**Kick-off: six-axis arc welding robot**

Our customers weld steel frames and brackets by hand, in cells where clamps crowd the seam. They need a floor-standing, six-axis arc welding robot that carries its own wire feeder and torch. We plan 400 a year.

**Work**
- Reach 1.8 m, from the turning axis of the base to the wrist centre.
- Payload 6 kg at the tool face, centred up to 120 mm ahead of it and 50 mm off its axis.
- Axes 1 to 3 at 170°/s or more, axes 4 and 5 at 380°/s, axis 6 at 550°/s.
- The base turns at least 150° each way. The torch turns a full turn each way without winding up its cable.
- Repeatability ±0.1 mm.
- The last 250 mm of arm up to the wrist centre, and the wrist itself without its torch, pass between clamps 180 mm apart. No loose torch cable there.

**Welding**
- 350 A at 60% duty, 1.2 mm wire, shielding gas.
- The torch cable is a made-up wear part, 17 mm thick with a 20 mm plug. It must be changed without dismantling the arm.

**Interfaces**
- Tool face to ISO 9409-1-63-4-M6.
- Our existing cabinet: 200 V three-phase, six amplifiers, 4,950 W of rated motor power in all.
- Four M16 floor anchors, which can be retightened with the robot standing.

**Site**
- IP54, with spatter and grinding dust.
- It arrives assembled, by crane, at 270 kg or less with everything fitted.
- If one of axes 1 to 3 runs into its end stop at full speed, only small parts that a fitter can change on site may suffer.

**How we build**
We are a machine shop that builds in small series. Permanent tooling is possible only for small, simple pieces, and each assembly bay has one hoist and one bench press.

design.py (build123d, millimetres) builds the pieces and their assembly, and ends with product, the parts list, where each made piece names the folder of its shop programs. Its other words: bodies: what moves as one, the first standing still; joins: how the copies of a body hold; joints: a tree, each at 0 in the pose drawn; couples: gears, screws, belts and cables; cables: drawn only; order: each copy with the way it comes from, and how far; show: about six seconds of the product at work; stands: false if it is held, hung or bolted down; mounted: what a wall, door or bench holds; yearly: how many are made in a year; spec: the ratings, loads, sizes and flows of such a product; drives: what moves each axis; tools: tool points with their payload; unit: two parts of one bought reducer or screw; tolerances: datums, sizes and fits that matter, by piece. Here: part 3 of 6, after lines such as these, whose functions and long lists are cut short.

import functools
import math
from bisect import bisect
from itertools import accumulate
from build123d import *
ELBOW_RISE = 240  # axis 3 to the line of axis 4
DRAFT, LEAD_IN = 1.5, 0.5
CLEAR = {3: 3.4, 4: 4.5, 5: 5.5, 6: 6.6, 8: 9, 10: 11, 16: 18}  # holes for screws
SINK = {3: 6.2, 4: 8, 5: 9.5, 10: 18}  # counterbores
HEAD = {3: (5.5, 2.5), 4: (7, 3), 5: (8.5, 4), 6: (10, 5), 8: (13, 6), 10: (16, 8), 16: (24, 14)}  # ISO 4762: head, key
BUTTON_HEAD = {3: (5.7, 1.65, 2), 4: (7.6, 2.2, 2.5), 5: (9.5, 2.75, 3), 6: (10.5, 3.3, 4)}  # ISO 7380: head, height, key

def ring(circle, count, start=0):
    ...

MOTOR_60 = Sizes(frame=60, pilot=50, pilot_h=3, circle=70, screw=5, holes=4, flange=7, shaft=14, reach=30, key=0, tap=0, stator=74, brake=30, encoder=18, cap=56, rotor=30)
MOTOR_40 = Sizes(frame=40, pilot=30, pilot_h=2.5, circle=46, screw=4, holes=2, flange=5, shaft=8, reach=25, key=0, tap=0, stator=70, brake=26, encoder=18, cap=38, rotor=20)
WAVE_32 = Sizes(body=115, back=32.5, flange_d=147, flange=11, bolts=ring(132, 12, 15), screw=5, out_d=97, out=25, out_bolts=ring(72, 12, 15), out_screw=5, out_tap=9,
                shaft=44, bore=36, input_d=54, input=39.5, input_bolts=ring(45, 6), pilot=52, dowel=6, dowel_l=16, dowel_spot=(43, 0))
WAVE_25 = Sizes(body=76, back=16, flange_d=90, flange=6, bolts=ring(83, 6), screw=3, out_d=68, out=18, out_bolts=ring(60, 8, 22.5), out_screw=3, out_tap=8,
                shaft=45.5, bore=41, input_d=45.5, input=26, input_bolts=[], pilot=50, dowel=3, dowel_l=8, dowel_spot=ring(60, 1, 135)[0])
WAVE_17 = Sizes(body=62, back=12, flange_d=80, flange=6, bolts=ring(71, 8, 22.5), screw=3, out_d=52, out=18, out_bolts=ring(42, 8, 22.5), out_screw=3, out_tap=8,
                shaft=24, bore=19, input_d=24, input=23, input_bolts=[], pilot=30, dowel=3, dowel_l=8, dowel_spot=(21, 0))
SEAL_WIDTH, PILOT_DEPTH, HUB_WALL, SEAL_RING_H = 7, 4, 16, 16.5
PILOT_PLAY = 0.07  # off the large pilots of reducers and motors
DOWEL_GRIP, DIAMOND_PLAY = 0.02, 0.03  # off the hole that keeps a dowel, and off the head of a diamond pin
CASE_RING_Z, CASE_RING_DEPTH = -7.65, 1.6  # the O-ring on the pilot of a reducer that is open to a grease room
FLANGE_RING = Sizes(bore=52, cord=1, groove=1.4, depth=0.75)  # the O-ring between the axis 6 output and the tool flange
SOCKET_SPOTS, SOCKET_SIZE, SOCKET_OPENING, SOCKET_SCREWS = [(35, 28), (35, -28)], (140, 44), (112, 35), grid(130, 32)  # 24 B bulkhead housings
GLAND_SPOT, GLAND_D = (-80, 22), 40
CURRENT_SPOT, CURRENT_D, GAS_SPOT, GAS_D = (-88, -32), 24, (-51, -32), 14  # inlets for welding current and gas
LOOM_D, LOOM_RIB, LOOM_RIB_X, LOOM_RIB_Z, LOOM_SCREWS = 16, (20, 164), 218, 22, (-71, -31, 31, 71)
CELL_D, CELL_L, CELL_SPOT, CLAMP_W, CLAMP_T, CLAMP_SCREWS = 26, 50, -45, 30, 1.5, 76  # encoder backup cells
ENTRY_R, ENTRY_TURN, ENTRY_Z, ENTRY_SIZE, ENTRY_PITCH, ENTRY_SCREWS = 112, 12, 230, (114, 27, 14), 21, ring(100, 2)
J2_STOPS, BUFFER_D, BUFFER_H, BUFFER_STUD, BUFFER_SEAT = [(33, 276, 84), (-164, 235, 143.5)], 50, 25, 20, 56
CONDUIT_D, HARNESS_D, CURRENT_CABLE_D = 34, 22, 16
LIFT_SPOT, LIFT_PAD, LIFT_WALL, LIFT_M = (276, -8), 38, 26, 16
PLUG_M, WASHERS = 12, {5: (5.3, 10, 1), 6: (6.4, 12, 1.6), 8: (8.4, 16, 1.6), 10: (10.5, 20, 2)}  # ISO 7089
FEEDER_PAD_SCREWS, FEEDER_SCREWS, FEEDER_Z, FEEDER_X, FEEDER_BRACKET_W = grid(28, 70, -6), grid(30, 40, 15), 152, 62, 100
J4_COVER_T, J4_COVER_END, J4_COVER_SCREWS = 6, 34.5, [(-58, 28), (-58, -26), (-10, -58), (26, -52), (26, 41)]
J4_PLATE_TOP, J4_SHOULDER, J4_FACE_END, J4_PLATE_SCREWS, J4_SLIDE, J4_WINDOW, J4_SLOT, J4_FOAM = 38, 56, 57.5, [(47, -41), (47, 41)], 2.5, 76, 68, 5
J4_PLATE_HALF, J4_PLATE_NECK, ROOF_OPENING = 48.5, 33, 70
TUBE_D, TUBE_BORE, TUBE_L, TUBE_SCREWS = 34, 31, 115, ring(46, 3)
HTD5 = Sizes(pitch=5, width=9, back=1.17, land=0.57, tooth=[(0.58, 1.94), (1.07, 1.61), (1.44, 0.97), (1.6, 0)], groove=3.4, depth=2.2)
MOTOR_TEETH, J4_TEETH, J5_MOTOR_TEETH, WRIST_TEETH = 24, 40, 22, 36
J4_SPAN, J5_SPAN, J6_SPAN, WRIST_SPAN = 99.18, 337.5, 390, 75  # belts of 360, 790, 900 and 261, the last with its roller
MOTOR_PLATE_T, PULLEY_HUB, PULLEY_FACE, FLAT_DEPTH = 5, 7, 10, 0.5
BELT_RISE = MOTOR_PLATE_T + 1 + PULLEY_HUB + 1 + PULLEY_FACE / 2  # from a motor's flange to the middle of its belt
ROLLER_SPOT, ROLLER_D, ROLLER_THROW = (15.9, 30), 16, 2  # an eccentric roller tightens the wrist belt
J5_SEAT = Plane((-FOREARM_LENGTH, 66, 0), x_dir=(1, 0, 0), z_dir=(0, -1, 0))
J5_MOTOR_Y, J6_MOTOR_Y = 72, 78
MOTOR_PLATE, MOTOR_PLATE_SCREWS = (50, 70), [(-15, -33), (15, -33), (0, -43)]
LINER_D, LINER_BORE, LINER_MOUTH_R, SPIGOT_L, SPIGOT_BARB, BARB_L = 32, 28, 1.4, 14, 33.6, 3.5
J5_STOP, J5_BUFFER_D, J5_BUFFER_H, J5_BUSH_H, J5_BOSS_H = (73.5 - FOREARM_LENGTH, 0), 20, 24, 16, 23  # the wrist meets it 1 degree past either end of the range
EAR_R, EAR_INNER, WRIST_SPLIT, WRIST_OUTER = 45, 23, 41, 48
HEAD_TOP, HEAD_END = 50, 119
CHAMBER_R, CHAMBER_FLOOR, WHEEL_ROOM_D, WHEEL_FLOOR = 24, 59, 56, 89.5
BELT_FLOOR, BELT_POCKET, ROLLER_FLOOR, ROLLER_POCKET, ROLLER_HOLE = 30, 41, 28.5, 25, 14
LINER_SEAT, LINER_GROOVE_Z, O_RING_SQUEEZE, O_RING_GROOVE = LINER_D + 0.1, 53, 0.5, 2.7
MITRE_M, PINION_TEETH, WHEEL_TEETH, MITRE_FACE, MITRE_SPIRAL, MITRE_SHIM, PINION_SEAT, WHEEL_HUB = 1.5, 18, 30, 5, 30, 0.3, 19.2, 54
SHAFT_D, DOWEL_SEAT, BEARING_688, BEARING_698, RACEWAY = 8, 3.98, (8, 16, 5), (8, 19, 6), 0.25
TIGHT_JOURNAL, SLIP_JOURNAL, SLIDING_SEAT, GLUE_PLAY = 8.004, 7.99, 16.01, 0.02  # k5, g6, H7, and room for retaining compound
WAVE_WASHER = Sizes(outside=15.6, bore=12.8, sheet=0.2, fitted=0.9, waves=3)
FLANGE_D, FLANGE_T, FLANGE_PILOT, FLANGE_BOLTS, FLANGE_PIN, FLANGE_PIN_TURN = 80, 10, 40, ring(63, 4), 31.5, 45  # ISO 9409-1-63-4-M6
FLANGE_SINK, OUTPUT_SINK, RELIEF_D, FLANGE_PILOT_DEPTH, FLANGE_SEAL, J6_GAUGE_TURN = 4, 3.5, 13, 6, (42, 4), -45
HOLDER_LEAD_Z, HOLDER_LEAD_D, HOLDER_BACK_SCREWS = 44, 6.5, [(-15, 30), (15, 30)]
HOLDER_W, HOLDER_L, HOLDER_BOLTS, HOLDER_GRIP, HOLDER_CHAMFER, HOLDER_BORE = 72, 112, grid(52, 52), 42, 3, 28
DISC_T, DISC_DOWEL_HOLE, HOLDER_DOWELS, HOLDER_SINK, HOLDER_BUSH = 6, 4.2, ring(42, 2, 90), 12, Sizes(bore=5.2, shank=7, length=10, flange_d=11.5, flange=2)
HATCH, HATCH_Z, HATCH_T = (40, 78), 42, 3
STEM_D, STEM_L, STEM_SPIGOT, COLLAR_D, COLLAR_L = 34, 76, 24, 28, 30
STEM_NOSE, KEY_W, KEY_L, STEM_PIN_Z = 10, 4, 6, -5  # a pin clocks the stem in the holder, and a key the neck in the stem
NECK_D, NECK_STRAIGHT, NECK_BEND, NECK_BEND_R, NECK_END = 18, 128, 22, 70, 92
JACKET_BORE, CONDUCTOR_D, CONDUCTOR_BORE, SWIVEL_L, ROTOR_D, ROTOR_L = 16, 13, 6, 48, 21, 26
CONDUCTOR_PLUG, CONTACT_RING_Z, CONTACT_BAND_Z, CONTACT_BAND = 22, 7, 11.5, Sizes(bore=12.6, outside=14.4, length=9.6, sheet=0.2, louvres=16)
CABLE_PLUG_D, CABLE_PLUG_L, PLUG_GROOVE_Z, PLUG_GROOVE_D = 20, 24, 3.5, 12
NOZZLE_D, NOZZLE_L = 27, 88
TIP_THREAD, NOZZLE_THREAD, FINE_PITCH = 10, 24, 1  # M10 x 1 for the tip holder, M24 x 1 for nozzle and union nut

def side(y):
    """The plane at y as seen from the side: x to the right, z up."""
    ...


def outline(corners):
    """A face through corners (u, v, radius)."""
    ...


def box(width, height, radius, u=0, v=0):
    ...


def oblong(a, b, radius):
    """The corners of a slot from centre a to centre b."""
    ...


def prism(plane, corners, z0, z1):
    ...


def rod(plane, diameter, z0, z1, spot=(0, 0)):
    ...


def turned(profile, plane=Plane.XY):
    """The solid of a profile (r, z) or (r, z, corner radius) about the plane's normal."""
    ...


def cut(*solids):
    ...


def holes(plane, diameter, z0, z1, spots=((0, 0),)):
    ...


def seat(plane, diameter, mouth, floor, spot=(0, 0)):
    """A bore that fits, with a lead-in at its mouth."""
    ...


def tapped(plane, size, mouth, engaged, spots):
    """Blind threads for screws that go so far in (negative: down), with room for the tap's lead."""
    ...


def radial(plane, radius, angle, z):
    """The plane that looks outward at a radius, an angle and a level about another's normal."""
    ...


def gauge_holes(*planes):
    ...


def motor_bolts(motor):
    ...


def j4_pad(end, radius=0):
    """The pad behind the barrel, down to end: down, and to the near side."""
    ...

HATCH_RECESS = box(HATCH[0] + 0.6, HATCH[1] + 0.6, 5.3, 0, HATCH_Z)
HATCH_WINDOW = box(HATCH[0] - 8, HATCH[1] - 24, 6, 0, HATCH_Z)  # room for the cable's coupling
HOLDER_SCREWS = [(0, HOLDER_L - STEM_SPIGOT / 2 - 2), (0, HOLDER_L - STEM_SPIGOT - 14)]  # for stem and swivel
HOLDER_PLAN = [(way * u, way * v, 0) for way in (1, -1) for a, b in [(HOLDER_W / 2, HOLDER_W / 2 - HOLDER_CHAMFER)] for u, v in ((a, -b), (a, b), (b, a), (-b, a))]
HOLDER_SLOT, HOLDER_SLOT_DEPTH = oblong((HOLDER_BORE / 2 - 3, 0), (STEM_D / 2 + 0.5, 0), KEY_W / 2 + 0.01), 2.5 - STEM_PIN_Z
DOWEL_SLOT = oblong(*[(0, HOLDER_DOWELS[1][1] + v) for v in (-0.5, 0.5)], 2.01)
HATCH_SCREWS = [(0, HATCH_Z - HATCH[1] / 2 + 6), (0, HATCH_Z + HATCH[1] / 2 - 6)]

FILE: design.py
def make_insulating_disc():
    with BuildPart() as disc:
        add(prism(Plane.XY, HOLDER_PLAN, 0, DISC_T))
        holes(Plane.XY, HOLDER_BORE, 0, DISC_T)
        holes(Plane.XY, CLEAR[5], 0, DISC_T, HOLDER_BOLTS)
        holes(Plane.XY, DISC_DOWEL_HOLE, 0, DISC_T, HOLDER_DOWELS)
    return disc.part


def make_torch_holder():
    half = HOLDER_W / 2
    with BuildPart() as holder:
        add(prism(Plane.XY, box(HOLDER_W, HOLDER_W, 0), 0, HOLDER_L))
        chamfer(holder.edges().filter_by(Axis.Z), HOLDER_CHAMFER)
        holes(Plane.XY, HOLDER_BORE, 0, HOLDER_L)
        holes(Plane.XY, HOLDER_BUSH.shank, 0, HOLDER_L, HOLDER_BOLTS)
        holes(Plane.XY, HOLDER_SINK, HOLDER_GRIP, HOLDER_L, HOLDER_BOLTS)
        holes(Plane.XY, 4, 0, 6, HOLDER_DOWELS[:1])
        cut(prism(Plane.XY, DOWEL_SLOT, 0, 6))
        cut(prism(Plane.XY, HOLDER_SLOT, HOLDER_L - HOLDER_SLOT_DEPTH, HOLDER_L))
        cut(prism(Plane.YZ, HATCH_RECESS, half - HATCH_T, half))
        cut(prism(Plane.YZ, HATCH_WINDOW, 0, half))
        tapped(Plane.YZ, 3, half - HATCH_T, -7, HATCH_SCREWS)
        holes(Plane.YZ, 6, -half, 0, HOLDER_SCREWS)
        holes(Plane.YZ, CLEAR[6], -half, -half + 12, HOLDER_SCREWS)
        holes(Plane.YZ, HOLDER_LEAD_D, -half, 0, [(0, HOLDER_LEAD_Z)])
        tapped(Plane.YZ, 5, -half, 8, HOLDER_BACK_SCREWS)
    return holder.part


def make_holder_hatch():
    with BuildPart() as hatch:
        add(prism(Plane.XY, box(*HATCH, 5, 0, HATCH_Z), 0, HATCH_T))
        holes(Plane.XY, CLEAR[3], 0, HATCH_T, HATCH_SCREWS)
    return hatch.part


SPIGOT_FIT, NOSE_Z = HOLDER_BORE / 2 - 0.015, STEM_L - STEM_NOSE
STEM_PROFILE = [(NECK_D / 2 + 0.02, -STEM_SPIGOT), (SPIGOT_FIT - LEAD_IN, -STEM_SPIGOT), (SPIGOT_FIT, -STEM_SPIGOT + LEAD_IN), (SPIGOT_FIT, 0), (STEM_D / 2, 0), (STEM_D / 2, 22), (STEM_D / 2 - 2, 24),
                (COLLAR_D / 2 - 1, NOSE_Z), (NOZZLE_THREAD / 2, NOSE_Z), (NOZZLE_THREAD / 2, STEM_L - 0.7), (NOZZLE_THREAD / 2 - 0.7, STEM_L), (NECK_D / 2 + 0.02, STEM_L)]
STEM_SLOT = oblong((0, STEM_L - KEY_L + KEY_W / 2), (0, STEM_L + KEY_W), KEY_W / 2)


def make_torch_stem():
    with BuildPart() as stem:
        add(turned(STEM_PROFILE))
        holes(Plane.YZ, KEY_W - DOWEL_GRIP, 0, STEM_D, [(0, STEM_PIN_Z)])
        cut(prism(Plane.YZ, STEM_SLOT, 0, STEM_D))
    return stem.part


NECK_TIP = Pos(-NECK_BEND_R, 0, NECK_STRAIGHT) * Rot(0, -NECK_BEND, 0) * Pos(NECK_BEND_R, 0, NECK_END)
NOZZLE_Z, JACKET_END, TIP_SEAT, TIP_Z = -14, 8, 14, 44  # along the end of the neck: the seats of nozzle, insulator, tip holder and contact tip
NECK_FLANGE, NECK_FLANGE_T, NUT_GAP = 22, 4, 0.5


def neck_tube(outside, bore, start, end):
    """One layer of the neck, from start on its straight to end past its tip."""
    with BuildPart() as tube:
        with BuildLine(Plane.XZ) as path:
            Line((0, start), (0, NECK_STRAIGHT))
            bend = JernArc((0, NECK_STRAIGHT), (0, 1), NECK_BEND_R, NECK_BEND)
            Line(bend @ 1, bend @ 1 + (bend % 1) * (NECK_END + end))
        with BuildSketch(Plane.XY.offset(start)):
            Circle(outside / 2)
            Circle(bore / 2, mode=Mode.SUBTRACT)
        sweep(path=path.line)
    return tube.part


def make_torch_neck():
    """The jacket, with its keyed flange and the seat of the nozzle."""
    wall, flange, jacket = (NECK_D + JACKET_BORE) / 4, STEM_SPIGOT + STEM_L, neck_tube(NECK_D, JACKET_BORE + 0.06, 6, JACKET_END)
    with BuildPart() as neck:
        add(jacket)
        add(turned([(wall, flange), (NECK_FLANGE / 2, flange), (NECK_FLANGE / 2, flange + NECK_FLANGE_T), (wall, flange + NECK_FLANGE_T)]))
        add(prism(Plane.YZ, oblong((0, flange - KEY_L + KEY_W / 2 + 0.5), (0, flange + 1), KEY_W / 2 - 0.015), wall, NECK_FLANGE / 2 - 0.3))
        add(turned([(wall, NOZZLE_Z - 12), (NOZZLE_D / 2 - 1, NOZZLE_Z - 12), (NOZZLE_D / 2, NOZZLE_Z - 11), (NOZZLE_D / 2, NOZZLE_Z), (NOZZLE_THREAD / 2, NOZZLE_Z), (NOZZLE_THREAD / 2, JACKET_END - 0.8),
                    (NOZZLE_THREAD / 2 - 0.8, JACKET_END), (wall, JACKET_END)], Plane(NECK_TIP)))
    return neck.part


def make_neck_conductor():
    copper = neck_tube(CONDUCTOR_D, CONDUCTOR_BORE, -CONDUCTOR_PLUG, TIP_SEAT)
    with BuildPart() as conductor:
        add(copper)
        cut(turned([(CONDUCTOR_D / 2 - 0.7, -CONDUCTOR_PLUG), (CONDUCTOR_D / 2 + 0.7, -CONDUCTOR_PLUG), (CONDUCTOR_D / 2 + 0.7, 2 - CONDUCTOR_PLUG)]))
        add(turned([(CONDUCTOR_BORE / 2, TIP_SEAT), (TIP_THREAD / 2, TIP_SEAT), (TIP_THREAD / 2, TIP_SEAT + 8), (CONDUCTOR_BORE / 2, TIP_SEAT + 8)], Plane(NECK_TIP)))
    return conductor.part


def make_neck_collar():
    """The neck's captive union nut."""
    thread, nose, grip = NOZZLE_THREAD / 2, STEM_NOSE - NUT_GAP, STEM_NOSE - NUT_GAP + NECK_FLANGE_T
    with BuildPart() as collar:
        add(turned([(thread + 0.2, 0), (COLLAR_D / 2 - 1, 0), (COLLAR_D / 2, 1), (COLLAR_D / 2, 18), (COLLAR_D / 2 - 2, 21), (COLLAR_D / 2 - 3, COLLAR_L), (NECK_D / 2 + 0.1, COLLAR_L), (NECK_D / 2 + 0.1, grip),
                    (NECK_FLANGE / 2 + 0.2, grip), (NECK_FLANGE / 2 + 0.2, nose + 1), (thread, nose + 1), (thread, 2), (thread + 0.2, 2)]))
    return collar.part


SWIVEL_END = -SWIVEL_L - ROTOR_L
SWIVEL_SOCKETS = [Plane.XY.rotated((180, 0, 0)), Plane.XY.offset(SWIVEL_END)]  # each looks in from its mouth


def contact_socket(plane):
    seat(plane, CONDUCTOR_D + 0.1, 0, CONDUCTOR_PLUG + 1)
    holes(plane, CONDUCTOR_D + 4 - 2 * O_RING_SQUEEZE, CONTACT_RING_Z, CONTACT_RING_Z + O_RING_GROOVE)
    holes(plane, CONTACT_BAND.outside, CONTACT_BAND_Z - 0.2, CONTACT_BAND_Z + CONTACT_BAND.length + 0.2)


def make_contact_band():
    """A slit ring of spring strip, whose louvres bow in against the pin."""
    band = CONTACT_BAND
    inner = [(band.outside / 2 - band.sheet, z) for z in (0, 1.2)] + [(band.bore / 2, band.length / 2 + z) for z in (-1, 1)] + [(band.outside / 2 - band.sheet, band.length - z) for z in (1.2, 0)]
    with BuildPart() as ring_:
        add(turned(inner + [(r + band.sheet, z) for r, z in inner[::-1]]))
        cut(*[Rot(0, 0, k * 360 / band.louvres) * prism(Plane.XY, box(3, 0.5, 0, band.bore / 2), 1.2, band.length - 1.2) for k in range(1, band.louvres)])
        cut(prism(Plane.XY, box(3, 2, 0, band.bore / 2), 0, band.length))
    return ring_.part


def make_swivel_body():
    """Its socket takes the neck's copper tube."""
    r, bore = SPIGOT_FIT, CONDUCTOR_BORE / 2
    with BuildPart() as body_:
        add(turned([(bore, 0), (r, 0), (r, 1 - SWIVEL_L), (r - 1, -SWIVEL_L), (7.05, -SWIVEL_L), (7.05, 4 - SWIVEL_L), (9.05, 4 - SWIVEL_L), (9.05, 20.1 - SWIVEL_L), (bore, 20.1 - SWIVEL_L)]))
        contact_socket(SWIVEL_SOCKETS[0])
    return body_.part


def make_swivel_rotor():
    r, bore = ROTOR_D / 2, CONDUCTOR_BORE / 2
    with BuildPart() as rotor:
        add(turned([(bore, SWIVEL_END), (r, SWIVEL_END), (r, -SWIVEL_L - 0.2), (7, -SWIVEL_L - 0.2), (7, 4.05 - SWIVEL_L), (9, 4.05 - SWIVEL_L), (9, 20.05 - SWIVEL_L), (bore, 20.05 - SWIVEL_L)]))
        contact_socket(SWIVEL_SOCKETS[1])
        holes(Plane.YZ, 4, 0, r, [(0, SWIVEL_END + PLUG_GROOVE_Z)])
    return rotor.part


def make_cable_plug():
    """The torch cable comes made up with it. A set screw, reached through the hatch, locks it by its groove"""
    r, bore, body_r = CONDUCTOR_D / 2, CONDUCTOR_BORE / 2, CABLE_PLUG_D / 2
    with BuildPart() as plug_:
        add(turned([(bore, -CABLE_PLUG_L), (body_r - 1, -CABLE_PLUG_L), (body_r, 3 - CABLE_PLUG_L), (body_r, -1), (body_r - 1, 0), (r, 0), (r, CONDUCTOR_PLUG - 1), (r - 0.7, CONDUCTOR_PLUG), (bore, CONDUCTOR_PLUG)]))
        cut(turned([(PLUG_GROOVE_D / 2, PLUG_GROOVE_Z - 2.1), (r + 1, PLUG_GROOVE_Z - 2.1), (r + 1, PLUG_GROOVE_Z + 2.1), (PLUG_GROOVE_D / 2, PLUG_GROOVE_Z + 2.1)]))
    return plug_.part


# Screwed hard onto the copper tube, with M6 for the contact tip and two flats for the spanner
TIP_HOLDER_D, TIP_FLATS, TIP_FLATS_Z, GAS_HOLES, GAS_HOLE_D = 16, 14, 32, 29.5, 2.5
TIP_HOLDER_PROFILE = [(TIP_THREAD / 2, TIP_SEAT), (TIP_HOLDER_D / 2 - LEAD_IN, TIP_SEAT), (TIP_HOLDER_D / 2, TIP_SEAT + LEAD_IN), (TIP_HOLDER_D / 2, TIP_Z - 5), (5.5, TIP_Z), (3, TIP_Z), (3, TIP_Z - 11),
                      (2.5, TIP_Z - 11), (2.5, TIP_SEAT + 12 + 2 * math.tan(math.radians(20))), (4.5, TIP_SEAT + 12), (TIP_THREAD / 2, TIP_SEAT + 12)]


def make_tip_holder():
    with BuildPart() as holder:
        add(turned(TIP_HOLDER_PROFILE))
        for plane in (Plane.YZ, Plane.XZ):
            holes(plane, GAS_HOLE_D, -NECK_D, NECK_D, [(0, GAS_HOLES)])
        cut(*[prism(Plane.XY, box(4, TIP_HOLDER_D, 0, way * (TIP_FLATS / 2 + 2)), TIP_FLATS_Z, TIP_Z) for way in (1, -1)])
    return holder.part


def make_nozzle_insulator():
    """A ceramic cup between tip holder and nozzle"""
    with BuildPart() as insulator:
        add(turned([(CONDUCTOR_D / 2 + 0.1, JACKET_END), (10.8, JACKET_END), (10.8, TIP_SEAT + 10), (TIP_HOLDER_D / 2 + 0.15, TIP_SEAT + 10), (TIP_HOLDER_D / 2 + 0.15, TIP_SEAT - 0.1), (CONDUCTOR_D / 2 + 0.1, TIP_SEAT - 0.1)]))
    return insulator.part


NOZZLE_PROFILE = [(NOZZLE_THREAD / 2 + 0.2, 0), (NOZZLE_D / 2, 0), (NOZZLE_D / 2, NOZZLE_L - 26), (10, NOZZLE_L), (8, NOZZLE_L), (8, NOZZLE_L - 12), (11, NOZZLE_L - 30), (11, 28),
                  (NOZZLE_THREAD / 2, 28), (NOZZLE_THREAD / 2, 4), (NOZZLE_THREAD / 2 + 0.2, 4)]


def make_gas_nozzle():
    with BuildPart() as nozzle:
        add(turned(NOZZLE_PROFILE))
    return nozzle.part


# Belt drives and shafts

def pitch_r(belt, teeth):
    return belt.pitch * teeth / (2 * math.pi)


def toothed(belt, teeth, phase=0):
    """The section of a pulley."""
    outside, r = pitch_r(belt, teeth) - belt.land, belt.groove / 2
    groove = outline(oblong((outside - belt.depth + r, 0), (outside + 2, 0), r))
    return Face(Wire.make_circle(outside)).cut(*[Rot(0, 0, phase + k * 360 / teeth) * groove for k in range(teeth)]).face()


def timing_belt(belt, first, second, span, roller=()):
    """An endless belt round a pulley at the origin and one at x = span; a roller at (x, y) bends its upper run in."""
    wheels = [(Vector(0, 0), pitch_r(belt, first)), *[(Vector(*roller), -ROLLER_D / 2 - belt.back)] * bool(roller), (Vector(span, 0), pitch_r(belt, second))]
    wheels.append(wheels[0])
    leans = [math.acos((r1 - r2) / (b - a).length) for (a, r1), (b, r2) in zip(wheels, wheels[1:])]
    looks = [math.pi, *(math.atan2((b - a).Y, (b - a).X) + lean for (a, _), (b, _), lean in zip(wheels, wheels[1:-1], leans)), leans[-1] - math.pi, -math.pi]

    def on_wheel(k, angle, h):
        return wheels[k][0] + Vector(math.cos(angle), math.sin(angle)) * (wheels[k][1] + h)

    # Arcs and runs by turns
    lengths = [length for k, (_, r) in enumerate(wheels) for length in (r * (looks[k] - looks[k + 1]), (on_wheel(min(k + 1, len(wheels) - 1), looks[k + 1], 0) - on_wheel(k, looks[k + 1], 0)).length)][:-1]
    starts = [0, *accumulate(lengths)]

    def point(s, h):
        n = bisect(starts, s := s % starts[-1]) - 1
        k, share = n // 2, (s - starts[n]) / lengths[n]
        return on_wheel(k, looks[k + 1], h) * (1 - share) + on_wheel(k + 1, looks[k + 1], h) * share if n % 2 else on_wheel(k, looks[k] + (looks[k + 1] - looks[k]) * share, h)

    teeth = round(starts[-1] / belt.pitch)
    flank = [(u, -belt.land - depth + 0.06 * (not depth)) for u, depth in (belt.tooth[0], belt.tooth[2], belt.tooth[3])]
    inside = [point((k - teeth // 2) * belt.pitch + u, h) for k in range(teeth) for u, h in [(-u, h) for u, h in flank[::-1]] + flank]
    with BuildPart() as loop:
        with BuildLine() as back:
            for k in range(len(wheels) - 1):
                start = looks[k] if k else looks[-2] + 2 * math.pi
                ThreePointArc(*[on_wheel(k, angle, belt.back) for angle in (start, (start + looks[k + 1]) / 2, looks[k + 1])])
                Line(on_wheel(k, looks[k + 1], belt.back), on_wheel(k + 1, looks[k + 1], belt.back))
        add(Solid.extrude(Pos(0, 0, -belt.width / 2) * Face(back.wire(), [Wire.make_polygon(inside)]), (0, 0, belt.width)))
    return loop.part


def stock_pulley(belt, teeth, face, hub=0, phase=0, flanges=True, bore=SHAFT_D, set_screw=3, nose=0):
    """A stock pulley about the middle of its teeth, with a set screw hole toward +x; its nose bears on a bearing's inner ring."""
    with BuildPart() as pulley:
        add(Solid.extrude(Pos(0, 0, -face / 2) * toothed(belt, teeth, phase), (0, 0, face)))
        if flanges:
            add([rod(Plane.XY, 2 * pitch_r(belt, teeth) + 3, way * face / 2, way * (face / 2 + 1)) for way in (1, -1)])
        if hub:
            add(rod(Plane.XY, bore + 3.5 * set_screw, -face / 2 - 1, -face / 2 - 1 - hub))
        if nose:
            add(rod(Plane.XY, bore + 2.4, face / 2 + 1, face / 2 + 1 + nose))
        holes(Plane.XY, bore, -30, 30)
        holes(Plane.YZ, set_screw, 0, 30, [(0, -face / 2 - 1 - hub / 2 if hub else 0)])
    return pulley.part


J4_PULLEY_L, J4_PULLEY_PILOT, J4_PULLEY_HUB, J4_PULLEY_SINK = 17, 4.5, 58, (7.4, 7)


def make_j4_pulley():
    unit = WAVE_32
    with BuildPart() as pulley:
        add(Solid.extrude(toothed(HTD5, J4_TEETH), (0, 0, J4_PULLEY_L - J4_PULLEY_PILOT)))
        add(rod(Plane.XY, J4_PULLEY_HUB, -J4_PULLEY_PILOT, 0))
        seat(Plane.XY, unit.input_d, -J4_PULLEY_PILOT, 0)
        holes(Plane.XY, unit.bore, 0, J4_PULLEY_L)
        holes(Plane.XY, CLEAR[4], 0, J4_PULLEY_L, unit.input_bolts)
        holes(Plane.XY, *J4_PULLEY_SINK, J4_PULLEY_L, unit.input_bolts)
    return pulley.part


def make_j5_pulley():
    with BuildPart() as pulley:
        add(Solid.extrude(Pos(0, 0, -PULLEY_FACE / 2) * toothed(HTD5, MOTOR_TEETH), (0, 0, PULLEY_FACE)))
        seat(Plane.XY, WAVE_17.input_d, -PULLEY_FACE / 2, PULLEY_FACE / 2)
        holes(Plane.YZ, 3, 0, 30)
    return pulley.part


def make_motor_plate():
    with BuildPart() as plate:
        add(prism(Plane.XY, box(*MOTOR_PLATE, 4, 0, MOTOR_40.frame / 2 - MOTOR_PLATE[1] / 2 + 1), 0, MOTOR_PLATE_T))
        holes(Plane.XY, MOTOR_40.pilot + 0.3, 0, MOTOR_PLATE_T)
        holes(Plane.XY, 4, 0, MOTOR_PLATE_T, motor_bolts(MOTOR_40))
        cut(*[prism(Plane.XY, oblong((u - 1.5, v), (u + 1.5, v), CLEAR[4] / 2), 0, MOTOR_PLATE_T) for u, v in MOTOR_PLATE_SCREWS])
    return plate.part


J4_PLATE = [(u - J4_SPAN, way * v, r) for way in (1, -1) for u, v, r in
            [(J4_PLATE_TOP, J4_PLATE_HALF, 3), (J4_SHOULDER, J4_PLATE_HALF, 1), (J4_SHOULDER, J4_PLATE_NECK, 1), (J4_SPAN + 31, J4_PLATE_NECK, 4)][::way]]

def make_j4_motor_plate():
    with BuildPart() as plate:
        add(prism(Plane.XY, J4_PLATE, 0, J4_COVER_T))
        holes(Plane.XY, MOTOR_60.pilot + 0.3, 0, J4_COVER_T)
        holes(Plane.XY, MOTOR_60.screw, 0, J4_COVER_T, motor_bolts(MOTOR_60))
        cut(*[prism(Plane.XY, oblong((u - J4_SPAN - J4_SLIDE, v), (u - J4_SPAN + J4_SLIDE, v), CLEAR[6] / 2), 0, J4_COVER_T) for u, v in J4_PLATE_SCREWS])
    return plate.part


def make_j4_belt_cover():
    with BuildPart() as cover:
        add(prism(Plane.XY, j4_pad(J4_COVER_END, 3), -J4_COVER_T, 0))
        holes(Plane.XY, TUBE_D + 0.3, -J4_COVER_T, 0)
        holes(Plane.XY, CLEAR[5], -J4_COVER_T, 0, J4_COVER_SCREWS)
        holes(Plane.XY, 4, -J4_COVER_T, 0, TUBE_SCREWS)
    return cover.part


TUBE_PROFILE = [(TUBE_BORE / 2 + 2, -6), (29, -6), (29, 0), (TUBE_D / 2, 0), (TUBE_D / 2, TUBE_L - LEAD_IN), (TUBE_D / 2 - LEAD_IN, TUBE_L), (TUBE_BORE / 2 + LEAD_IN, TUBE_L), (TUBE_BORE / 2, TUBE_L - LEAD_IN), (TUBE_BORE / 2, -4)]


def make_cable_tube():
    with BuildPart() as tube:
        add(turned(TUBE_PROFILE))
        holes(Plane.XY, CLEAR[4], -6, 0, TUBE_SCREWS)
    return tube.part


SHORT_BELT_Y, SHORT_FACE, ROLLER_W = 35.5, 7, 8
J6_BELT_Y = J6_MOTOR_Y + BELT_RISE
INPUT_END = J5_SEAT.origin.Y + WAVE_17.input
THROUGH_ENDS, THROUGH_COLLAR = (SHORT_BELT_Y - SHORT_FACE / 2 - 1, J6_BELT_Y + PULLEY_FACE / 2 + 1), (WRIST_SPLIT + BEARING_688[2], INPUT_END - BEARING_698[2])
THROUGH_FLATS = [(THROUGH_ENDS[0], THROUGH_ENDS[0] + 9), (THROUGH_ENDS[1] - 10, THROUGH_ENDS[1])]
CROSS_ENDS, CROSS_COLLAR, CROSS_THREAD = (PINION_SEAT + 0.5, WRIST_SPLIT + BEARING_688[2]), (BELT_FLOOR, SHORT_BELT_Y - SHORT_FACE / 2 - 1), 7
# The pinion's flat runs on under the bearing, so that the pinion comes home on the thinnest shim
CROSS_FLATS = [(CROSS_ENDS[0], BELT_FLOOR - BEARING_688[2] + 0.5), (SHORT_BELT_Y - 3.5, SHORT_BELT_Y + 3.5)]
THROUGH_JOURNALS, CROSS_JOURNALS = (TIGHT_JOURNAL, TIGHT_JOURNAL), (SLIP_JOURNAL, TIGHT_JOURNAL)


def shaft_profile(ends, collar, journals):
    (low, high), (a, b) = ends, (d / 2 for d in journals)
    return [(0, low), (a - LEAD_IN, low), (a, low + LEAD_IN), (a, collar[0]), (SHAFT_D / 2 + 1, collar[0]), (SHAFT_D / 2 + 1, collar[1]), (b, collar[1]), (b, high - LEAD_IN), (b - LEAD_IN, high), (0, high)]


def flats(radius, spans):
    cut(*[prism(Plane.XY, box(4, 2 * radius, 0, radius - FLAT_DEPTH + 2), *span) for span in spans])


def make_through_shaft():
    with BuildPart() as shaft:
        add(turned(shaft_profile(THROUGH_ENDS, THROUGH_COLLAR, THROUGH_JOURNALS)))
        flats(SHAFT_D / 2, THROUGH_FLATS)
    return shaft.part


def make_cross_shaft():
    with BuildPart() as shaft:
        add(turned(shaft_profile(CROSS_ENDS, CROSS_COLLAR, CROSS_JOURNALS)))
        tapped(Plane.XY, 3, CROSS_ENDS[0], CROSS_THREAD, [(0, 0)])
        flats(SHAFT_D / 2, CROSS_FLATS)
    return shaft.part


FLANGE_SPIGOT_R, FLANGE_BACK = WAVE_25.pilot / 2 - 0.02, -FLANGE_T - 2
SEAL_FLOOR, FLANGE_PIN_SPOT = FLANGE_BACK + FLANGE_SEAL[1], ring(2 * FLANGE_PIN, 1, FLANGE_PIN_TURN)[0]
FLANGE_PROFILE = [(FLANGE_SEAL[0] / 2 + LEAD_IN, FLANGE_BACK), (FLANGE_SPIGOT_R - LEAD_IN, FLANGE_BACK), (FLANGE_SPIGOT_R, FLANGE_BACK + LEAD_IN), (FLANGE_SPIGOT_R, -FLANGE_T), (FLANGE_D / 2, -FLANGE_T),
                  (FLANGE_D / 2, -LEAD_IN), (FLANGE_D / 2 - LEAD_IN, 0), (FLANGE_PILOT / 2 + LEAD_IN, 0), (FLANGE_PILOT / 2, -LEAD_IN), (FLANGE_PILOT / 2, -FLANGE_PILOT_DEPTH),
                  (LINER_D / 2 + 1, -FLANGE_PILOT_DEPTH), (LINER_D / 2 + 1, SEAL_FLOOR), (FLANGE_SEAL[0] / 2, SEAL_FLOOR), (FLANGE_SEAL[0] / 2, FLANGE_BACK + LEAD_IN)]
FLANGE_GAUGE = radial(Plane.XY, FLANGE_D / 2, J6_GAUGE_TURN, -FLANGE_T / 2)


def make_tool_flange():
    unit = WAVE_25
    with BuildPart() as flange:
        add(turned(FLANGE_PROFILE))
        holes(Plane.XY, CLEAR[3], -FLANGE_T, 0, unit.out_bolts)
        holes(Plane.XY, SINK[3], -FLANGE_SINK, 0, unit.out_bolts)
        holes(Plane.XY, unit.dowel, -FLANGE_T, 0, [unit.dowel_spot])
        holes(Plane.XY, 6, -FLANGE_T, 0, FLANGE_BOLTS + [FLANGE_PIN_SPOT])
        gauge_holes(FLANGE_GAUGE)
    return flange.part


# Bought units

def motor_section(motor):
    half, notch = motor.frame / 2, motor.circle / 2 * math.sqrt(0.5) - HEAD[motor.screw][0] / 2 - 1
    quarter = [(half, -notch, 2), (half, notch, 2), (notch, notch, 3)]
    return [(u * c - v * s, u * s + v * c, r * motor.frame / 130) for c, s in ((1, 0), (0, 1), (-1, 0), (0, -1)) for u, v, r in quarter]


def plug(motor, z, diameter, radius):
    """A keyed socket on the motor's +x side; a small motor has the outlet of a flying lead."""
    if motor.frame <= 60:
        add(rod(Plane.YZ, 7, motor.cap / 2 - 4, motor.frame / 2 + 1.5, (0, z)))
    else:
        add([prism(Plane.YZ, box(diameter + 4, diameter + 4, 2, 0, z), radius - 6, radius + 4), rod(Plane.YZ, diameter, radius, radius + diameter * 0.7, (0, z))])
        holes(Plane.YZ, diameter - 5, radius + diameter * 0.7 - 6, radius + diameter, [(0, z)])


def motor_stator(motor):
    half = motor.frame / 2
    with BuildPart() as stator:
        add(prism(Plane.XY, box(motor.frame, motor.frame, motor.frame / 13), -motor.flange, 0))
        add(prism(Plane.XY, motor_section(motor), -motor.stator, -motor.flange))
        add(rod(Plane.XY, motor.pilot - PILOT_PLAY * (motor.pilot > 100), 0, motor.pilot_h))
        if motor.frame > 90:  # cooling grooves
            cut(*[Rot(0, 0, turn) * prism(Plane.XY, box(6, 5, 0, half, v * motor.frame / 7), -motor.stator + 8, -motor.flange - 8) for turn in (0, 90, 180, 270) for v in (-1.5, -0.5, 0.5, 1.5)])
        holes(Plane.XY, motor.shaft + 0.6, -motor.stator, motor.pilot_h)
        holes(Plane.XY, motor.rotor + 1, -motor.stator + motor.flange, -motor.flange - 4)
        holes(Plane.XY, CLEAR[motor.screw], -motor.flange, 0, motor_bolts(motor))
    return stator.part


def key_span(motor):
    return motor.reach - 3 - (32 if motor.reach > 40 else 22), motor.reach - 3


def motor_rotor(motor):
    with BuildPart() as rotor:
        add(rod(Plane.XY, motor.shaft, -motor.stator - motor.brake - motor.encoder / 2, motor.reach))
        add(rod(Plane.XY, motor.rotor, -motor.stator + motor.flange + 0.3, -motor.flange - 4.3))
        add(rod(Plane.XY, motor.rotor, -motor.stator - motor.brake / 2 - 2, -motor.stator - motor.brake / 2 + 2))  # the brake's disc
        if motor.key:
            low, high = key_span(motor)
            cut(prism(Plane.YZ, oblong((0, low + motor.key / 2), (0, high - motor.key / 2), motor.key / 2), motor.shaft / 2 - 3.5, motor.shaft))
            holes(Plane.XY, motor.tap, motor.reach - 16, motor.reach)
        else:
            flats(motor.shaft / 2, [(5, motor.reach)])
    return rotor.part


def motor_brake(motor):
    middle = -motor.stator - motor.brake / 2
    with BuildPart() as brake:
        if motor.frame > 90:
            add(turned([(0, -motor.stator), (motor.cap / 2 + 4, -motor.stator), (motor.cap / 2 + 4, middle - motor.brake / 2, 4), (0, middle - motor.brake / 2)]))
            cut(*[turned([(motor.cap / 2 + 2.5, z), (motor.cap, z), (motor.cap, z - 3), (motor.cap / 2 + 2.5, z - 3)]) for z in (middle + 10, middle, middle - 10)])
        else:
            add(prism(Plane.XY, motor_section(motor), middle - motor.brake / 2, -motor.stator))
        plug(motor, middle, motor.frame * 0.2, motor.cap / 2 + 6)
        holes(Plane.XY, motor.shaft + 0.6, middle - motor.brake / 2, -motor.stator)
        holes(Plane.XY, motor.rotor + 2, middle - 2.3, middle + 2.3)
    return brake.part


def motor_encoder(motor):
    top = -motor.stator - motor.brake
    with BuildPart() as encoder:
        add(turned([(0, top), (motor.cap / 2 - 1, top), (motor.cap / 2 - 2, top - motor.encoder, motor.encoder / 5), (motor.cap / 4, top - motor.encoder), (motor.cap / 4, top - motor.encoder + 1), (0, top - motor.encoder + 1)]))
        plug(motor, top - motor.encoder / 2, motor.frame * 0.15, motor.cap / 2 - 2)
        holes(Plane.XY, motor.shaft + 0.6, top - motor.encoder / 2 - 1, top)
    return encoder.part


def make_key(motor):
    low, high = key_span(motor)
    with BuildPart() as key:
        add(prism(Plane.YZ, oblong((0, low + motor.key / 2), (0, high - motor.key / 2), motor.key / 2), motor.shaft / 2 - 3.5, motor.shaft / 2 + 2.5 + (motor.key > 6)))
    return key.part


def case_groove(unit):
    r, low, high = unit.body / 2, CASE_RING_Z - O_RING_GROOVE / 2, CASE_RING_Z + O_RING_GROOVE / 2
    cut(turned([(r - CASE_RING_DEPTH, low), (r + 1, low), (r + 1, high), (r - CASE_RING_DEPTH, high)]))


def cycloid_case(unit):
    top, r, inner = unit.out - 6, (unit.body - PILOT_PLAY) / 2, unit.out_d / 2 + 0.4
    with BuildPart() as case:
        add(turned([(inner, -unit.back), (r - 1, -unit.back), (r, 1 - unit.back), (r, 0), (unit.flange_d / 2, 0), (unit.flange_d / 2, unit.flange), (r, unit.flange), (r, top), (inner, top),
                    (inner, top - 9.7), (inner + 4, top - 9.7), (inner + 4, -unit.back + 9.7), (inner, -unit.back + 9.7)]))
        case_groove(unit)
        holes(Plane.XY, CLEAR[unit.screw], 0, unit.flange, unit.bolts)
    return case.part


def cycloid_output(unit, motor):
    top, r, shaft_end = unit.out - 6, (unit.out_d - PILOT_PLAY) / 2, motor.reach - unit.motor
    with BuildPart() as carrier:
        add(turned([(unit.hub / 2 + 1, 2 - unit.back), (r, 2 - unit.back), (r, 10 - unit.back), (r + 4, 10 - unit.back), (r + 4, top - 10), (r, top - 10), (r, unit.out - 1), (r - 1, unit.out),
                    (unit.pinion / 2 + 0.5, unit.out), (unit.pinion / 2 + 0.5, shaft_end + 5), (unit.hub / 2 + 1, shaft_end + 5)]))
        cut(turned([(unit.o_ring / 2, unit.out - 1.6), (unit.o_ring / 2 + 2.7, unit.out - 1.6), (unit.o_ring / 2 + 2.7, unit.out), (unit.o_ring / 2, unit.out)]))
        holes(Plane.XY, unit.out_screw, unit.out - unit.out_tap, unit.out, unit.out_bolts)
        holes(Plane.XY, unit.dowel - DOWEL_GRIP, unit.out - unit.dowel_l / 2, unit.out, [unit.dowel_spot])
    return carrier.part


def cycloid_input(unit, motor):
    shaft_end, low = motor.reach - unit.motor, -unit.back - 3 - SEAL_WIDTH
    with BuildPart() as gear:
        add([rod(Plane.XY, unit.hub, low, shaft_end + 4), rod(Plane.XY, unit.pinion, shaft_end, unit.tip)])
        holes(Plane.XY, motor.shaft, low, shaft_end)
        cut(prism(Plane.XY, box(motor.shaft / 2 + 3.8, motor.key, 0, motor.shaft / 4 + 1.9), low, shaft_end))
        holes(Plane.XY, CLEAR[motor.tap], shaft_end, unit.tip)
    return gear.part


def wave_housing(unit):
    r = (unit.body - PILOT_PLAY * (unit.body > 100)) / 2
    with BuildPart() as housing:
        add(turned([(unit.shaft / 2 + 0.4, -unit.back), (r - 0.8, -unit.back), (r, 0.8 - unit.back), (r, 0), (unit.flange_d / 2, 0), (unit.flange_d / 2, unit.flange),
                    (r, unit.flange), (r, unit.out - 5), (unit.out_d / 2 + 0.4, unit.out - 5), (unit.out_d / 2 + 0.4, 2), (unit.shaft / 2 + 0.4, 2)]))
        holes(Plane.XY, CLEAR[unit.screw], 0, unit.flange, unit.bolts)
    return housing.part


def wave_output(unit):
    """Its pin slides in and is set with anaerobic retaining compound, as a press would load the crossed roller bearing"""
    with BuildPart() as output:
        add(turned([(unit.shaft / 2 + 0.4, 2.3), (unit.out_d / 2, 2.3), (unit.out_d / 2, unit.out - 0.5), (unit.out_d / 2 - 0.5, unit.out), (unit.pilot / 2, unit.out), (unit.pilot / 2, unit.out - 2.5), (unit.shaft / 2 + 0.4, unit.out - 2.5)]))
        holes(Plane.XY, unit.out_screw, unit.out - unit.out_tap, unit.out, unit.out_bolts)
        holes(Plane.XY, unit.dowel + GLUE_PLAY, unit.out - unit.dowel_l / 2, unit.out, [unit.dowel_spot])
    return output.part


def make_j6_housing():
    with BuildPart() as housing:
        add(wave_housing(WAVE_25))
        case_groove(WAVE_25)
    return housing.part


def make_j6_output():
    inner, outer, face = FLANGE_RING.bore / 2, FLANGE_RING.bore / 2 + FLANGE_RING.groove, WAVE_25.out
    with BuildPart() as output:
        add(wave_output(WAVE_25))
        cut(turned([(inner, face - FLANGE_RING.depth), (outer, face - FLANGE_RING.depth), (outer, face), (inner, face)]))
    return output.part


def wave_input(unit):
    with BuildPart() as shaft:
        add([rod(Plane.XY, unit.shaft, -unit.input, unit.out - 3), rod(Plane.XY, unit.input_d, -unit.input, -unit.back - 0.4)])
        holes(Plane.XY, unit.bore + GLUE_PLAY, -unit.input, unit.out)
        if unit.input_bolts:
            holes(Plane.XY, 4, -unit.input, -unit.input + 6.5, unit.input_bolts)
        else:
            flats(unit.shaft / 2, [(-unit.input, -unit.back - 2)])
    return shaft.part


def mitre_teeth(teeth, mate, hand, back):
    """Root cone and teeth of a spiral bevel gear whose apex is the origin; its mate's axis is square to its own."""
    pitch, rise = MITRE_M * teeth / 2, MITRE_M * mate / 2
    cone = math.hypot(pitch, rise)
    r, toe = pitch * cone / rise, 1 - MITRE_FACE / cone
    base = r * math.cos(math.radians(20))

    def half_width(h):
        involute = lambda radius: math.tan(a := math.acos(min(base / radius, 1))) - a
        return (r + h) * ((math.pi * MITRE_M / 4 - 0.06) / r + involute(r) - involute(r + h))

    def on_cone(h, v, share):
        return Vector(pitch + h * rise / cone, v, rise - h * pitch / cone) * share

    heights = [k * MITRE_M for k in (-1.5, -0.9, -0.4, 0, 0.5, 0.95)]
    flank = [(h, half_width(h)) for h in heights]
    twist = hand * math.degrees(math.tan(math.radians(MITRE_SPIRAL)) * cone / pitch)
    tooth = Solid.make_loft([Rot(0, 0, twist * math.log(share)) * Wire.make_polygon([on_cone(h, v, share) for h, v in flank + [(h, -v) for h, v in flank[::-1]]])
                             for share in (toe + (1 - toe) * k / 3 for k in range(4))])
    heel, tip = on_cone(-1.25 * MITRE_M, 0, 1.002), on_cone(-1.25 * MITRE_M, 0, toe - 0.002)
    blank = turned([(0, tip.Z), (tip.X, tip.Z), (heel.X, heel.Z), (heel.X, back), (0, back)])
    return [blank, *[Rot(0, 0, k * 360 / teeth) * tooth for k in range(teeth)]]


def make_mitre_pinion():
    back = CHAMBER_R - 0.3
    with BuildPart() as gear:
        add(mitre_teeth(PINION_TEETH, WHEEL_TEETH, 1, back))
        add(rod(Plane.XY, 10.5, back, BELT_FLOOR - BEARING_688[2] - MITRE_SHIM))
        holes(Plane.XY, 10, 0, PINION_SEAT)
        cut(rod(Plane.XY, SHAFT_D, 0, BELT_FLOOR) - prism(Plane.XY, box(4, SHAFT_D, 0, SHAFT_D / 2 - FLAT_DEPTH + 2.02), 0, BELT_FLOOR))
    return gear.part


RING_GEAR_SEAT = HEAD_END - WAVE_25.input - WRIST_SPAN
WHEEL_BACK, WHEEL_SCREW_Z = WHEEL_FLOOR - WRIST_SPAN + 1, RING_GEAR_SEAT + 4.5


def make_mitre_wheel():
    with BuildPart() as gear:
        add(mitre_teeth(WHEEL_TEETH, PINION_TEETH, -1, WHEEL_BACK))
        add(rod(Plane.XY, WHEEL_HUB, WHEEL_BACK, RING_GEAR_SEAT + 8))
        holes(Plane.XY, LINER_D + 1.5, 0, 40)
        holes(Plane.XY, WAVE_25.input_d, RING_GEAR_SEAT, 40)
        holes(Plane.YZ, 3, 0, WHEEL_HUB, [(0, WHEEL_SCREW_Z)])
    return gear.part


def make_wave_washer():
    def edge(diameter):
        swing = (WAVE_WASHER.fitted - WAVE_WASHER.sheet) / 2
        return Edge.make_spline([(u, v, swing + swing * math.cos(WAVE_WASHER.waves * math.atan2(v, u))) for u, v in ring(diameter, 36)], periodic=True)
    with BuildPart() as washer:
        extrude(Face.make_surface_from_curves(edge(WAVE_WASHER.bore), edge(WAVE_WASHER.outside)), amount=WAVE_WASHER.sheet, dir=(0, 0, 1))
    return washer.part


def bearing_ring(size, inner):
    """The row of balls is a ridge in the outer ring, which runs in the inner ring's groove"""
    bore, outside, width = size
    race, gap = bore + (outside - bore) * 0.32, 0 if inner else 0.05
    balls = sleeve(race - 2 * RACEWAY + 2 * gap, outside, 0.2 * width - 2 * gap).moved(Pos(0, 0, 0.4 * width + gap))
    with BuildPart() as ring_:
        add([sleeve(bore, race, width)] if inner else [sleeve(race + 2 * RACEWAY, outside, width), balls])
        if inner:
            cut(balls)
    return ring_.part


def sleeve(bore, outside, length):
    with BuildPart() as part:
        add(rod(Plane.XY, outside, 0, length))
        holes(Plane.XY, bore, 0, length)
    return part.part


def diamond_pin(diameter, length):
    """Its upper half bears on two narrow lands at +y and -y, so that it doesn't fight the pilot beside it."""
    r, land = diameter / 2, diameter / 10
    with BuildPart() as pin:
        add(rod(Plane.XY, diameter, 0, length / 2))
        add(rod(Plane.XY, diameter - DIAMOND_PLAY, length / 2, length) & prism(Plane.XY, [(way * u, way * v, 0) for way in (1, -1) for u, v in ((land, -r), (0.7 * r, 0), (land, r))], 0, length))
    return pin.part


def shoulder_bush(size):
    """It stands on its flange's underside, and the shank points down."""
    with BuildPart() as bush:
        add([rod(Plane.XY, size.shank - 0.2, -size.length, 0), rod(Plane.XY, size.flange_d, 0, size.flange)])
        holes(Plane.XY, size.bore, -size.length, size.flange)
    return bush.part


def make_buffer_stud():
    with BuildPart() as stud:
        add([rod(Plane.XY, 10, -BUFFER_STUD, 0), rod(Plane.XY, BUFFER_D, 0, 2)])
    return stud.part


def make_shoulder_buffer():
    with BuildPart() as buffer:
        add(turned([(0, 2), (BUFFER_D / 2, 2), (BUFFER_D / 2, BUFFER_H, 4), (0, BUFFER_H)]))
    return buffer.part


def make_wrist_buffer():
    with BuildPart() as buffer:
        add(turned([(6, 0), (J5_BUFFER_D / 2, 0), (J5_BUFFER_D / 2, J5_BUFFER_H, 2), (6.8, J5_BUFFER_H), (6.8, J5_BUSH_H), (6, J5_BUSH_H)]))
    return buffer.part


def make_lifting_point():
    """The ring turns into the line of the sling; ring and bolt are one solid"""
    with BuildPart() as eye:
        add([rod(Plane.XY, LIFT_M, -24, 0), rod(Plane.XY, 35, 0, 14)])
        with Locations(Pos(0, 0, 33) * Rot(90, 0, 0)):
            Torus(24.5, 7)
    return eye.part


def make_roller_stud():
    """The eccentric, which stands on z = 0 and turns about its screw."""
    with BuildPart() as stud:
        add(turned([(0, 0), (6, 0), (6, 1.9), (5, 1.9), (5, 10.1), (6, 10.1), (6, 11), (0, 11)]))
        holes(Plane.XY, CLEAR[3], 0, 11, [(0, ROLLER_THROW)])
    return stud.part


def make_hole_plug():
    with BuildPart() as part:
        add([rod(Plane.XY, ROLLER_HOLE + 0.08, -3, 0), rod(Plane.XY, ROLLER_HOLE + 3, 0, 1.2)])
    return part.part


LEAD_PLUG_X, LEAD_SOCKET_X, LEAD_Y, LEAD_SOCKET_H, LEAD_PLUG_H = 11.5, 22, 4, 12, 24


def make_lead_socket():
    with BuildPart() as socket:
        add([prism(Plane.XY, box(12, 10, 0, 1), 0, 3), prism(Plane.XY, box(22, 18, 1, 16, LEAD_Y), 0, LEAD_SOCKET_H)])
        cut(prism(Plane.XY, box(10.2, 15.2, 1, LEAD_PLUG_X, LEAD_Y), 4, LEAD_SOCKET_H))
        holes(Plane.XY, CLEAR[4], 0, 3)
    return socket.part


def make_lead_plug():
    with BuildPart() as plug_:
        add(prism(Plane.XY, box(10, 15, 1, LEAD_PLUG_X, LEAD_Y), 4, LEAD_PLUG_H))
    return plug_.part


def grommet(hole, cable_d, wall):
    r = cable_d / 2 + 0.25
    with BuildPart() as part:
        add(turned([(r, 3), (hole / 2 + 3, 3, 2), (hole / 2 + 3, 0), (hole / 2, 0), (hole / 2, -wall), (hole / 2 + 1.5, -wall), (hole / 2 - 1, -wall - 3), (r, -wall - 3)]))
    return part.part


def gland(size, *leads):
    """A cable gland, tightened on its leads: (diameter, place)."""
    r = size.flats / 2
    with BuildPart() as part:
        add([rod(Plane.XY, size.thread, -size.length, 0), turned([(0, 0), (r - 0.5, 0), (r - 0.5, size.height, r / 2), (0, size.height)])])
        add([Solid.extrude(Face(Wire.make_polygon([(*p, z) for p in ring(size.flats / math.cos(math.pi / 6), 6)])), (0, 0, size.height / 4)) for z in (0, size.height / 3)])
        for diameter, v in leads:
            holes(Plane.XY, diameter, -size.length, size.height, [(0, v)])
    return part.part


ENTRY_WINDOW, ENTRY_SPOTS = box(4 * ENTRY_PITCH, ENTRY_PITCH, 0), [(k * ENTRY_PITCH, 0) for k in (-1.5, -0.5, 0.5, 1.5)]


def make_entry_frame():
    """Its two halves, screwed together on the inserts, are one solid"""
    with BuildPart() as frame:
        add(prism(Plane.XY, box(*ENTRY_SIZE[:2], 4), 0, ENTRY_SIZE[2]))
        cut(prism(Plane.XY, ENTRY_WINDOW, 0, ENTRY_SIZE[2]))
        holes(Plane.XY, CLEAR[5], 0, ENTRY_SIZE[2], ENTRY_SCREWS)
    return frame.part


def make_deck_grommet():
    """The frame's four slit inserts, side by side."""
    with BuildPart() as inserts:
        add(prism(Plane.XY, ENTRY_WINDOW, 0, ENTRY_SIZE[2]))
        holes(Plane.XY, LOOM_D, 0, ENTRY_SIZE[2], ENTRY_SPOTS)
    return inserts.part


def make_backup_cell():
    with BuildPart() as cell:
        add(turned([(0, 0), (5, 0), (5, 1), (CELL_D / 2, 1, 3), (CELL_D / 2, CELL_L - 2, 3), (3.5, CELL_L - 2), (3.5, CELL_L), (0, CELL_L)]))
    return cell.part


def shaft_seal(unit):
    r, outer = unit.hub / 2, unit.seal / 2
    with BuildPart() as seal:
        add(turned([(r + 1, 0), (outer, 0), (outer, SEAL_WIDTH), (outer - 2, SEAL_WIDTH), (outer - 2, 2), (r + 2.5, 2), (r + 2.5, 6), (r, 5.5), (r, 4.5)]))
    return seal.part


def make_flange_seal():
    r, outer, width = LINER_D / 2, FLANGE_SEAL[0] / 2, FLANGE_SEAL[1]
    with BuildPart() as seal:
        add(turned([(r + 0.6, width), (outer, width), (outer, 0), (outer - 0.8, 0), (outer - 0.8, width - 1), (r + 1.2, width - 1), (r + 1.2, 0.6), (r, 1), (r, 1.8)]))
    return seal.part


def o_ring(bore, cord_d=2):
    with BuildPart() as cord:
        Torus((bore + cord_d) / 2, cord_d / 2)
    return cord.part


@functools.cache
def screw(standard, size, length):
    head, key = HEAD[size]
    with BuildPart() as part:
        if standard == "ISO4026":
            add(rod(Plane.XY, size, -length, 0))
            cut(Solid.extrude(Face(Wire.make_polygon(ring(size * 0.57, 6))), (0, 0, -length / 2)))
        elif standard == "ISO7380":
            head, height, key = BUTTON_HEAD[size]
            add(turned([(0, -length), (size * 0.4, -length), (size / 2, size * 0.1 - length), (size / 2, 0), (head / 2, 0), (head / 2, height * 0.2), (head * 0.36, height, height), (0, height)]))
            cut(Solid.extrude(Face(Wire.make_polygon([(*p, height) for p in ring(key / math.cos(math.pi / 6), 6)])), (0, 0, -height * 0.65)))
        else:
            add(turned([(0, -length), (size * 0.4, -length), (size / 2, size * 0.1 - length), (size / 2, 0), (head / 2, 0), (head / 2, size * 0.9), (head / 2 - size * 0.1, size), (0, size)]))
            cut(Solid.extrude(Face(Wire.make_polygon([(*p, size) for p in ring(key / math.cos(math.pi / 6), 6)])), (0, 0, -size * 0.55)))
    return part.part


def nut(size, flats_, height):
    with BuildPart() as part:
        add(Solid.extrude(Face(Wire.make_polygon(ring(flats_ / math.cos(math.pi / 6), 6))), (0, 0, height)))
        holes(Plane.XY, size, 0, height)
    return part.part


def make_grease_plug():
    with BuildPart() as part:
        add([rod(Plane.XY, PLUG_M, -12, 0), rod(Plane.XY, 17, 0, 3)])
        cut(Solid.extrude(Face(Wire.make_polygon([(*p, 3) for p in ring(7, 6)])), (0, 0, -7)))
    return part.part


def grease_fitting(outside, inside):
    """An M12 x 1.5 fitting with a tail or nipple so long on either side."""
    with BuildPart() as fitting:
        add([rod(Plane.XY, PLUG_M, -12, 0), Solid.extrude(Face(Wire.make_polygon(ring(17 / math.cos(math.pi / 6), 6))), (0, 0, 6)), rod(Plane.XY, 6.5, -12 - inside, 6 + outside)])
        holes(Plane.XY, 3, -12 - inside, 6 + outside)
    return fitting.part


# Contacts: diameter, and spots. Two modules of 3 x 40 A, two of 6 x 16 A and one of 12 x 10 A; and 64 x 10 A
POWER_PINS = [(4, [(u, v) for u in (-42, -26) for v in (-10, 0, 10)]), (2.5, [(u, v) for u in (-12, -5, 5, 12) for v in (-10, 0, 10)]), (1.6, [(u, v) for u in (24, 29, 34) for v in (-9, -3, 3, 9)])]
SIGNAL_PINS = [(1.6, [(6 * u - 45, v) for u in range(16) for v in (-9, -3, 3, 9)])]


def bulkhead_socket(pins):
    with BuildPart() as socket:
        add(prism(Plane.XY, box(*SOCKET_SIZE, 4), 0, 4))
        add(prism(Plane.XY, box(118, 42, 4), 4, 28))
        add(prism(Plane.XY, box(SOCKET_OPENING[0] - 4, SOCKET_OPENING[1] - 2, 2), -14, 0))
        add([prism(Plane.XZ, oblong((way * 40, 14), (way * 54, 32), 5), near * 21, near * 23) for way in (1, -1) for near in (1, -1)])  # locking levers
        cut(prism(Plane.XY, box(108, 33, 2), 14, 28))
        add([rod(Plane.XY, diameter, 14, 24, spot) for diameter, spots in pins for spot in spots])
        holes(Plane.XY, CLEAR[4], 0, 4, SOCKET_SCREWS)
    return socket.part


def make_conduit_gland():
    with BuildPart() as gland:
        add(Solid.extrude(Face(Wire.make_polygon(ring(56, 6))), (0, 0, 8)))
        add([turned([(0, 8), (23, 8), (23, 30, 5), (0, 30)]), rod(Plane.XY, GLAND_D, -14, 0)])
        holes(Plane.XY, CONDUIT_D + 0.6, -14, 30)
    return gland.part


def make_current_plug():
    with BuildPart() as plug_:
        add(turned([(0, -28), (6, -28), (6, -16), (CURRENT_D / 2, -16), (CURRENT_D / 2, 0), (20, 0), (20, 6), (15, 6), (15, 26), (12, 26), (12, 8), (6.5, 8), (6.5, 26), (0, 26)]))
    return plug_.part


def make_gas_coupling():
    with BuildPart() as coupling:
        add(turned([(2.5, -24), (4, -24), (4, -14), (GAS_D / 2, -14), (GAS_D / 2, 0), (10, 0), (10, 7), (6, 7), (6, 22), (2.5, 22)]))
    return coupling.part


def clip_eye(cable_d):
    return 0, -cable_d / 2 - 11, -cable_d / 2 - 3.7


def p_clip(cable_d):
    _, reach, drop = clip_eye(cable_d)
    with BuildPart() as clip:
        add(rod(Plane.YZ, cable_d + 7, -8, 8, (reach, drop)))
        add(prism(Plane.XY, box(16, 8 - reach, 0, 0, 4 + reach / 2), -3, 0))
        holes(Plane.YZ, cable_d + 0.2, -8, 8, [(reach, drop)])
        holes(Plane.XY, CLEAR[6], -3, 0)
    return clip.part


WIRE_Z = ELBOW_RISE - FEEDER_Z
FEEDER_BODY, ROLL_Z, ROLL_H, ROLL_X = (-135, 45), 108, 44, (-110, -66)
ROLL_D, WIRE_D = 30, 1.2  # two pairs of rolls nip the wire inside the case
ROLL_SHAFTS = [(x, WIRE_Z - (ROLL_D + WIRE_D) / 2) for x in ROLL_X]  # the driven pair


def make_wire_feeder():
    front, rear = FEEDER_BODY
    with BuildPart() as feeder:
        add(prism(side(0), [(front, 0, 6), (rear, 0, 6), (rear, 122, 10), (-20, 122, 8), (-35, ROLL_Z, 8), (front, ROLL_Z, 8)], -48, 48))
        add(turned([(0, 48), (34, 48), (34, 70, 4), (0, 70)], side(0).shift_origin((-85, 0, 38))))
        add(rod(Plane.YZ, 34, front - 22, rear + 18, (0, WIRE_Z)))
        holes(Plane.XY, 6, 0, 14, FEEDER_SCREWS)
        cut(prism(Plane.XY, box(80, 26, 2, sum(ROLL_X) / 2), WIRE_Z - ROLL_D - 4, ROLL_Z))
        holes(side(0), 10.04, -30, 30, ROLL_SHAFTS)
        holes(Plane.YZ, 4, front - 22, rear + 18, [(0, WIRE_Z)])
    return feeder.part
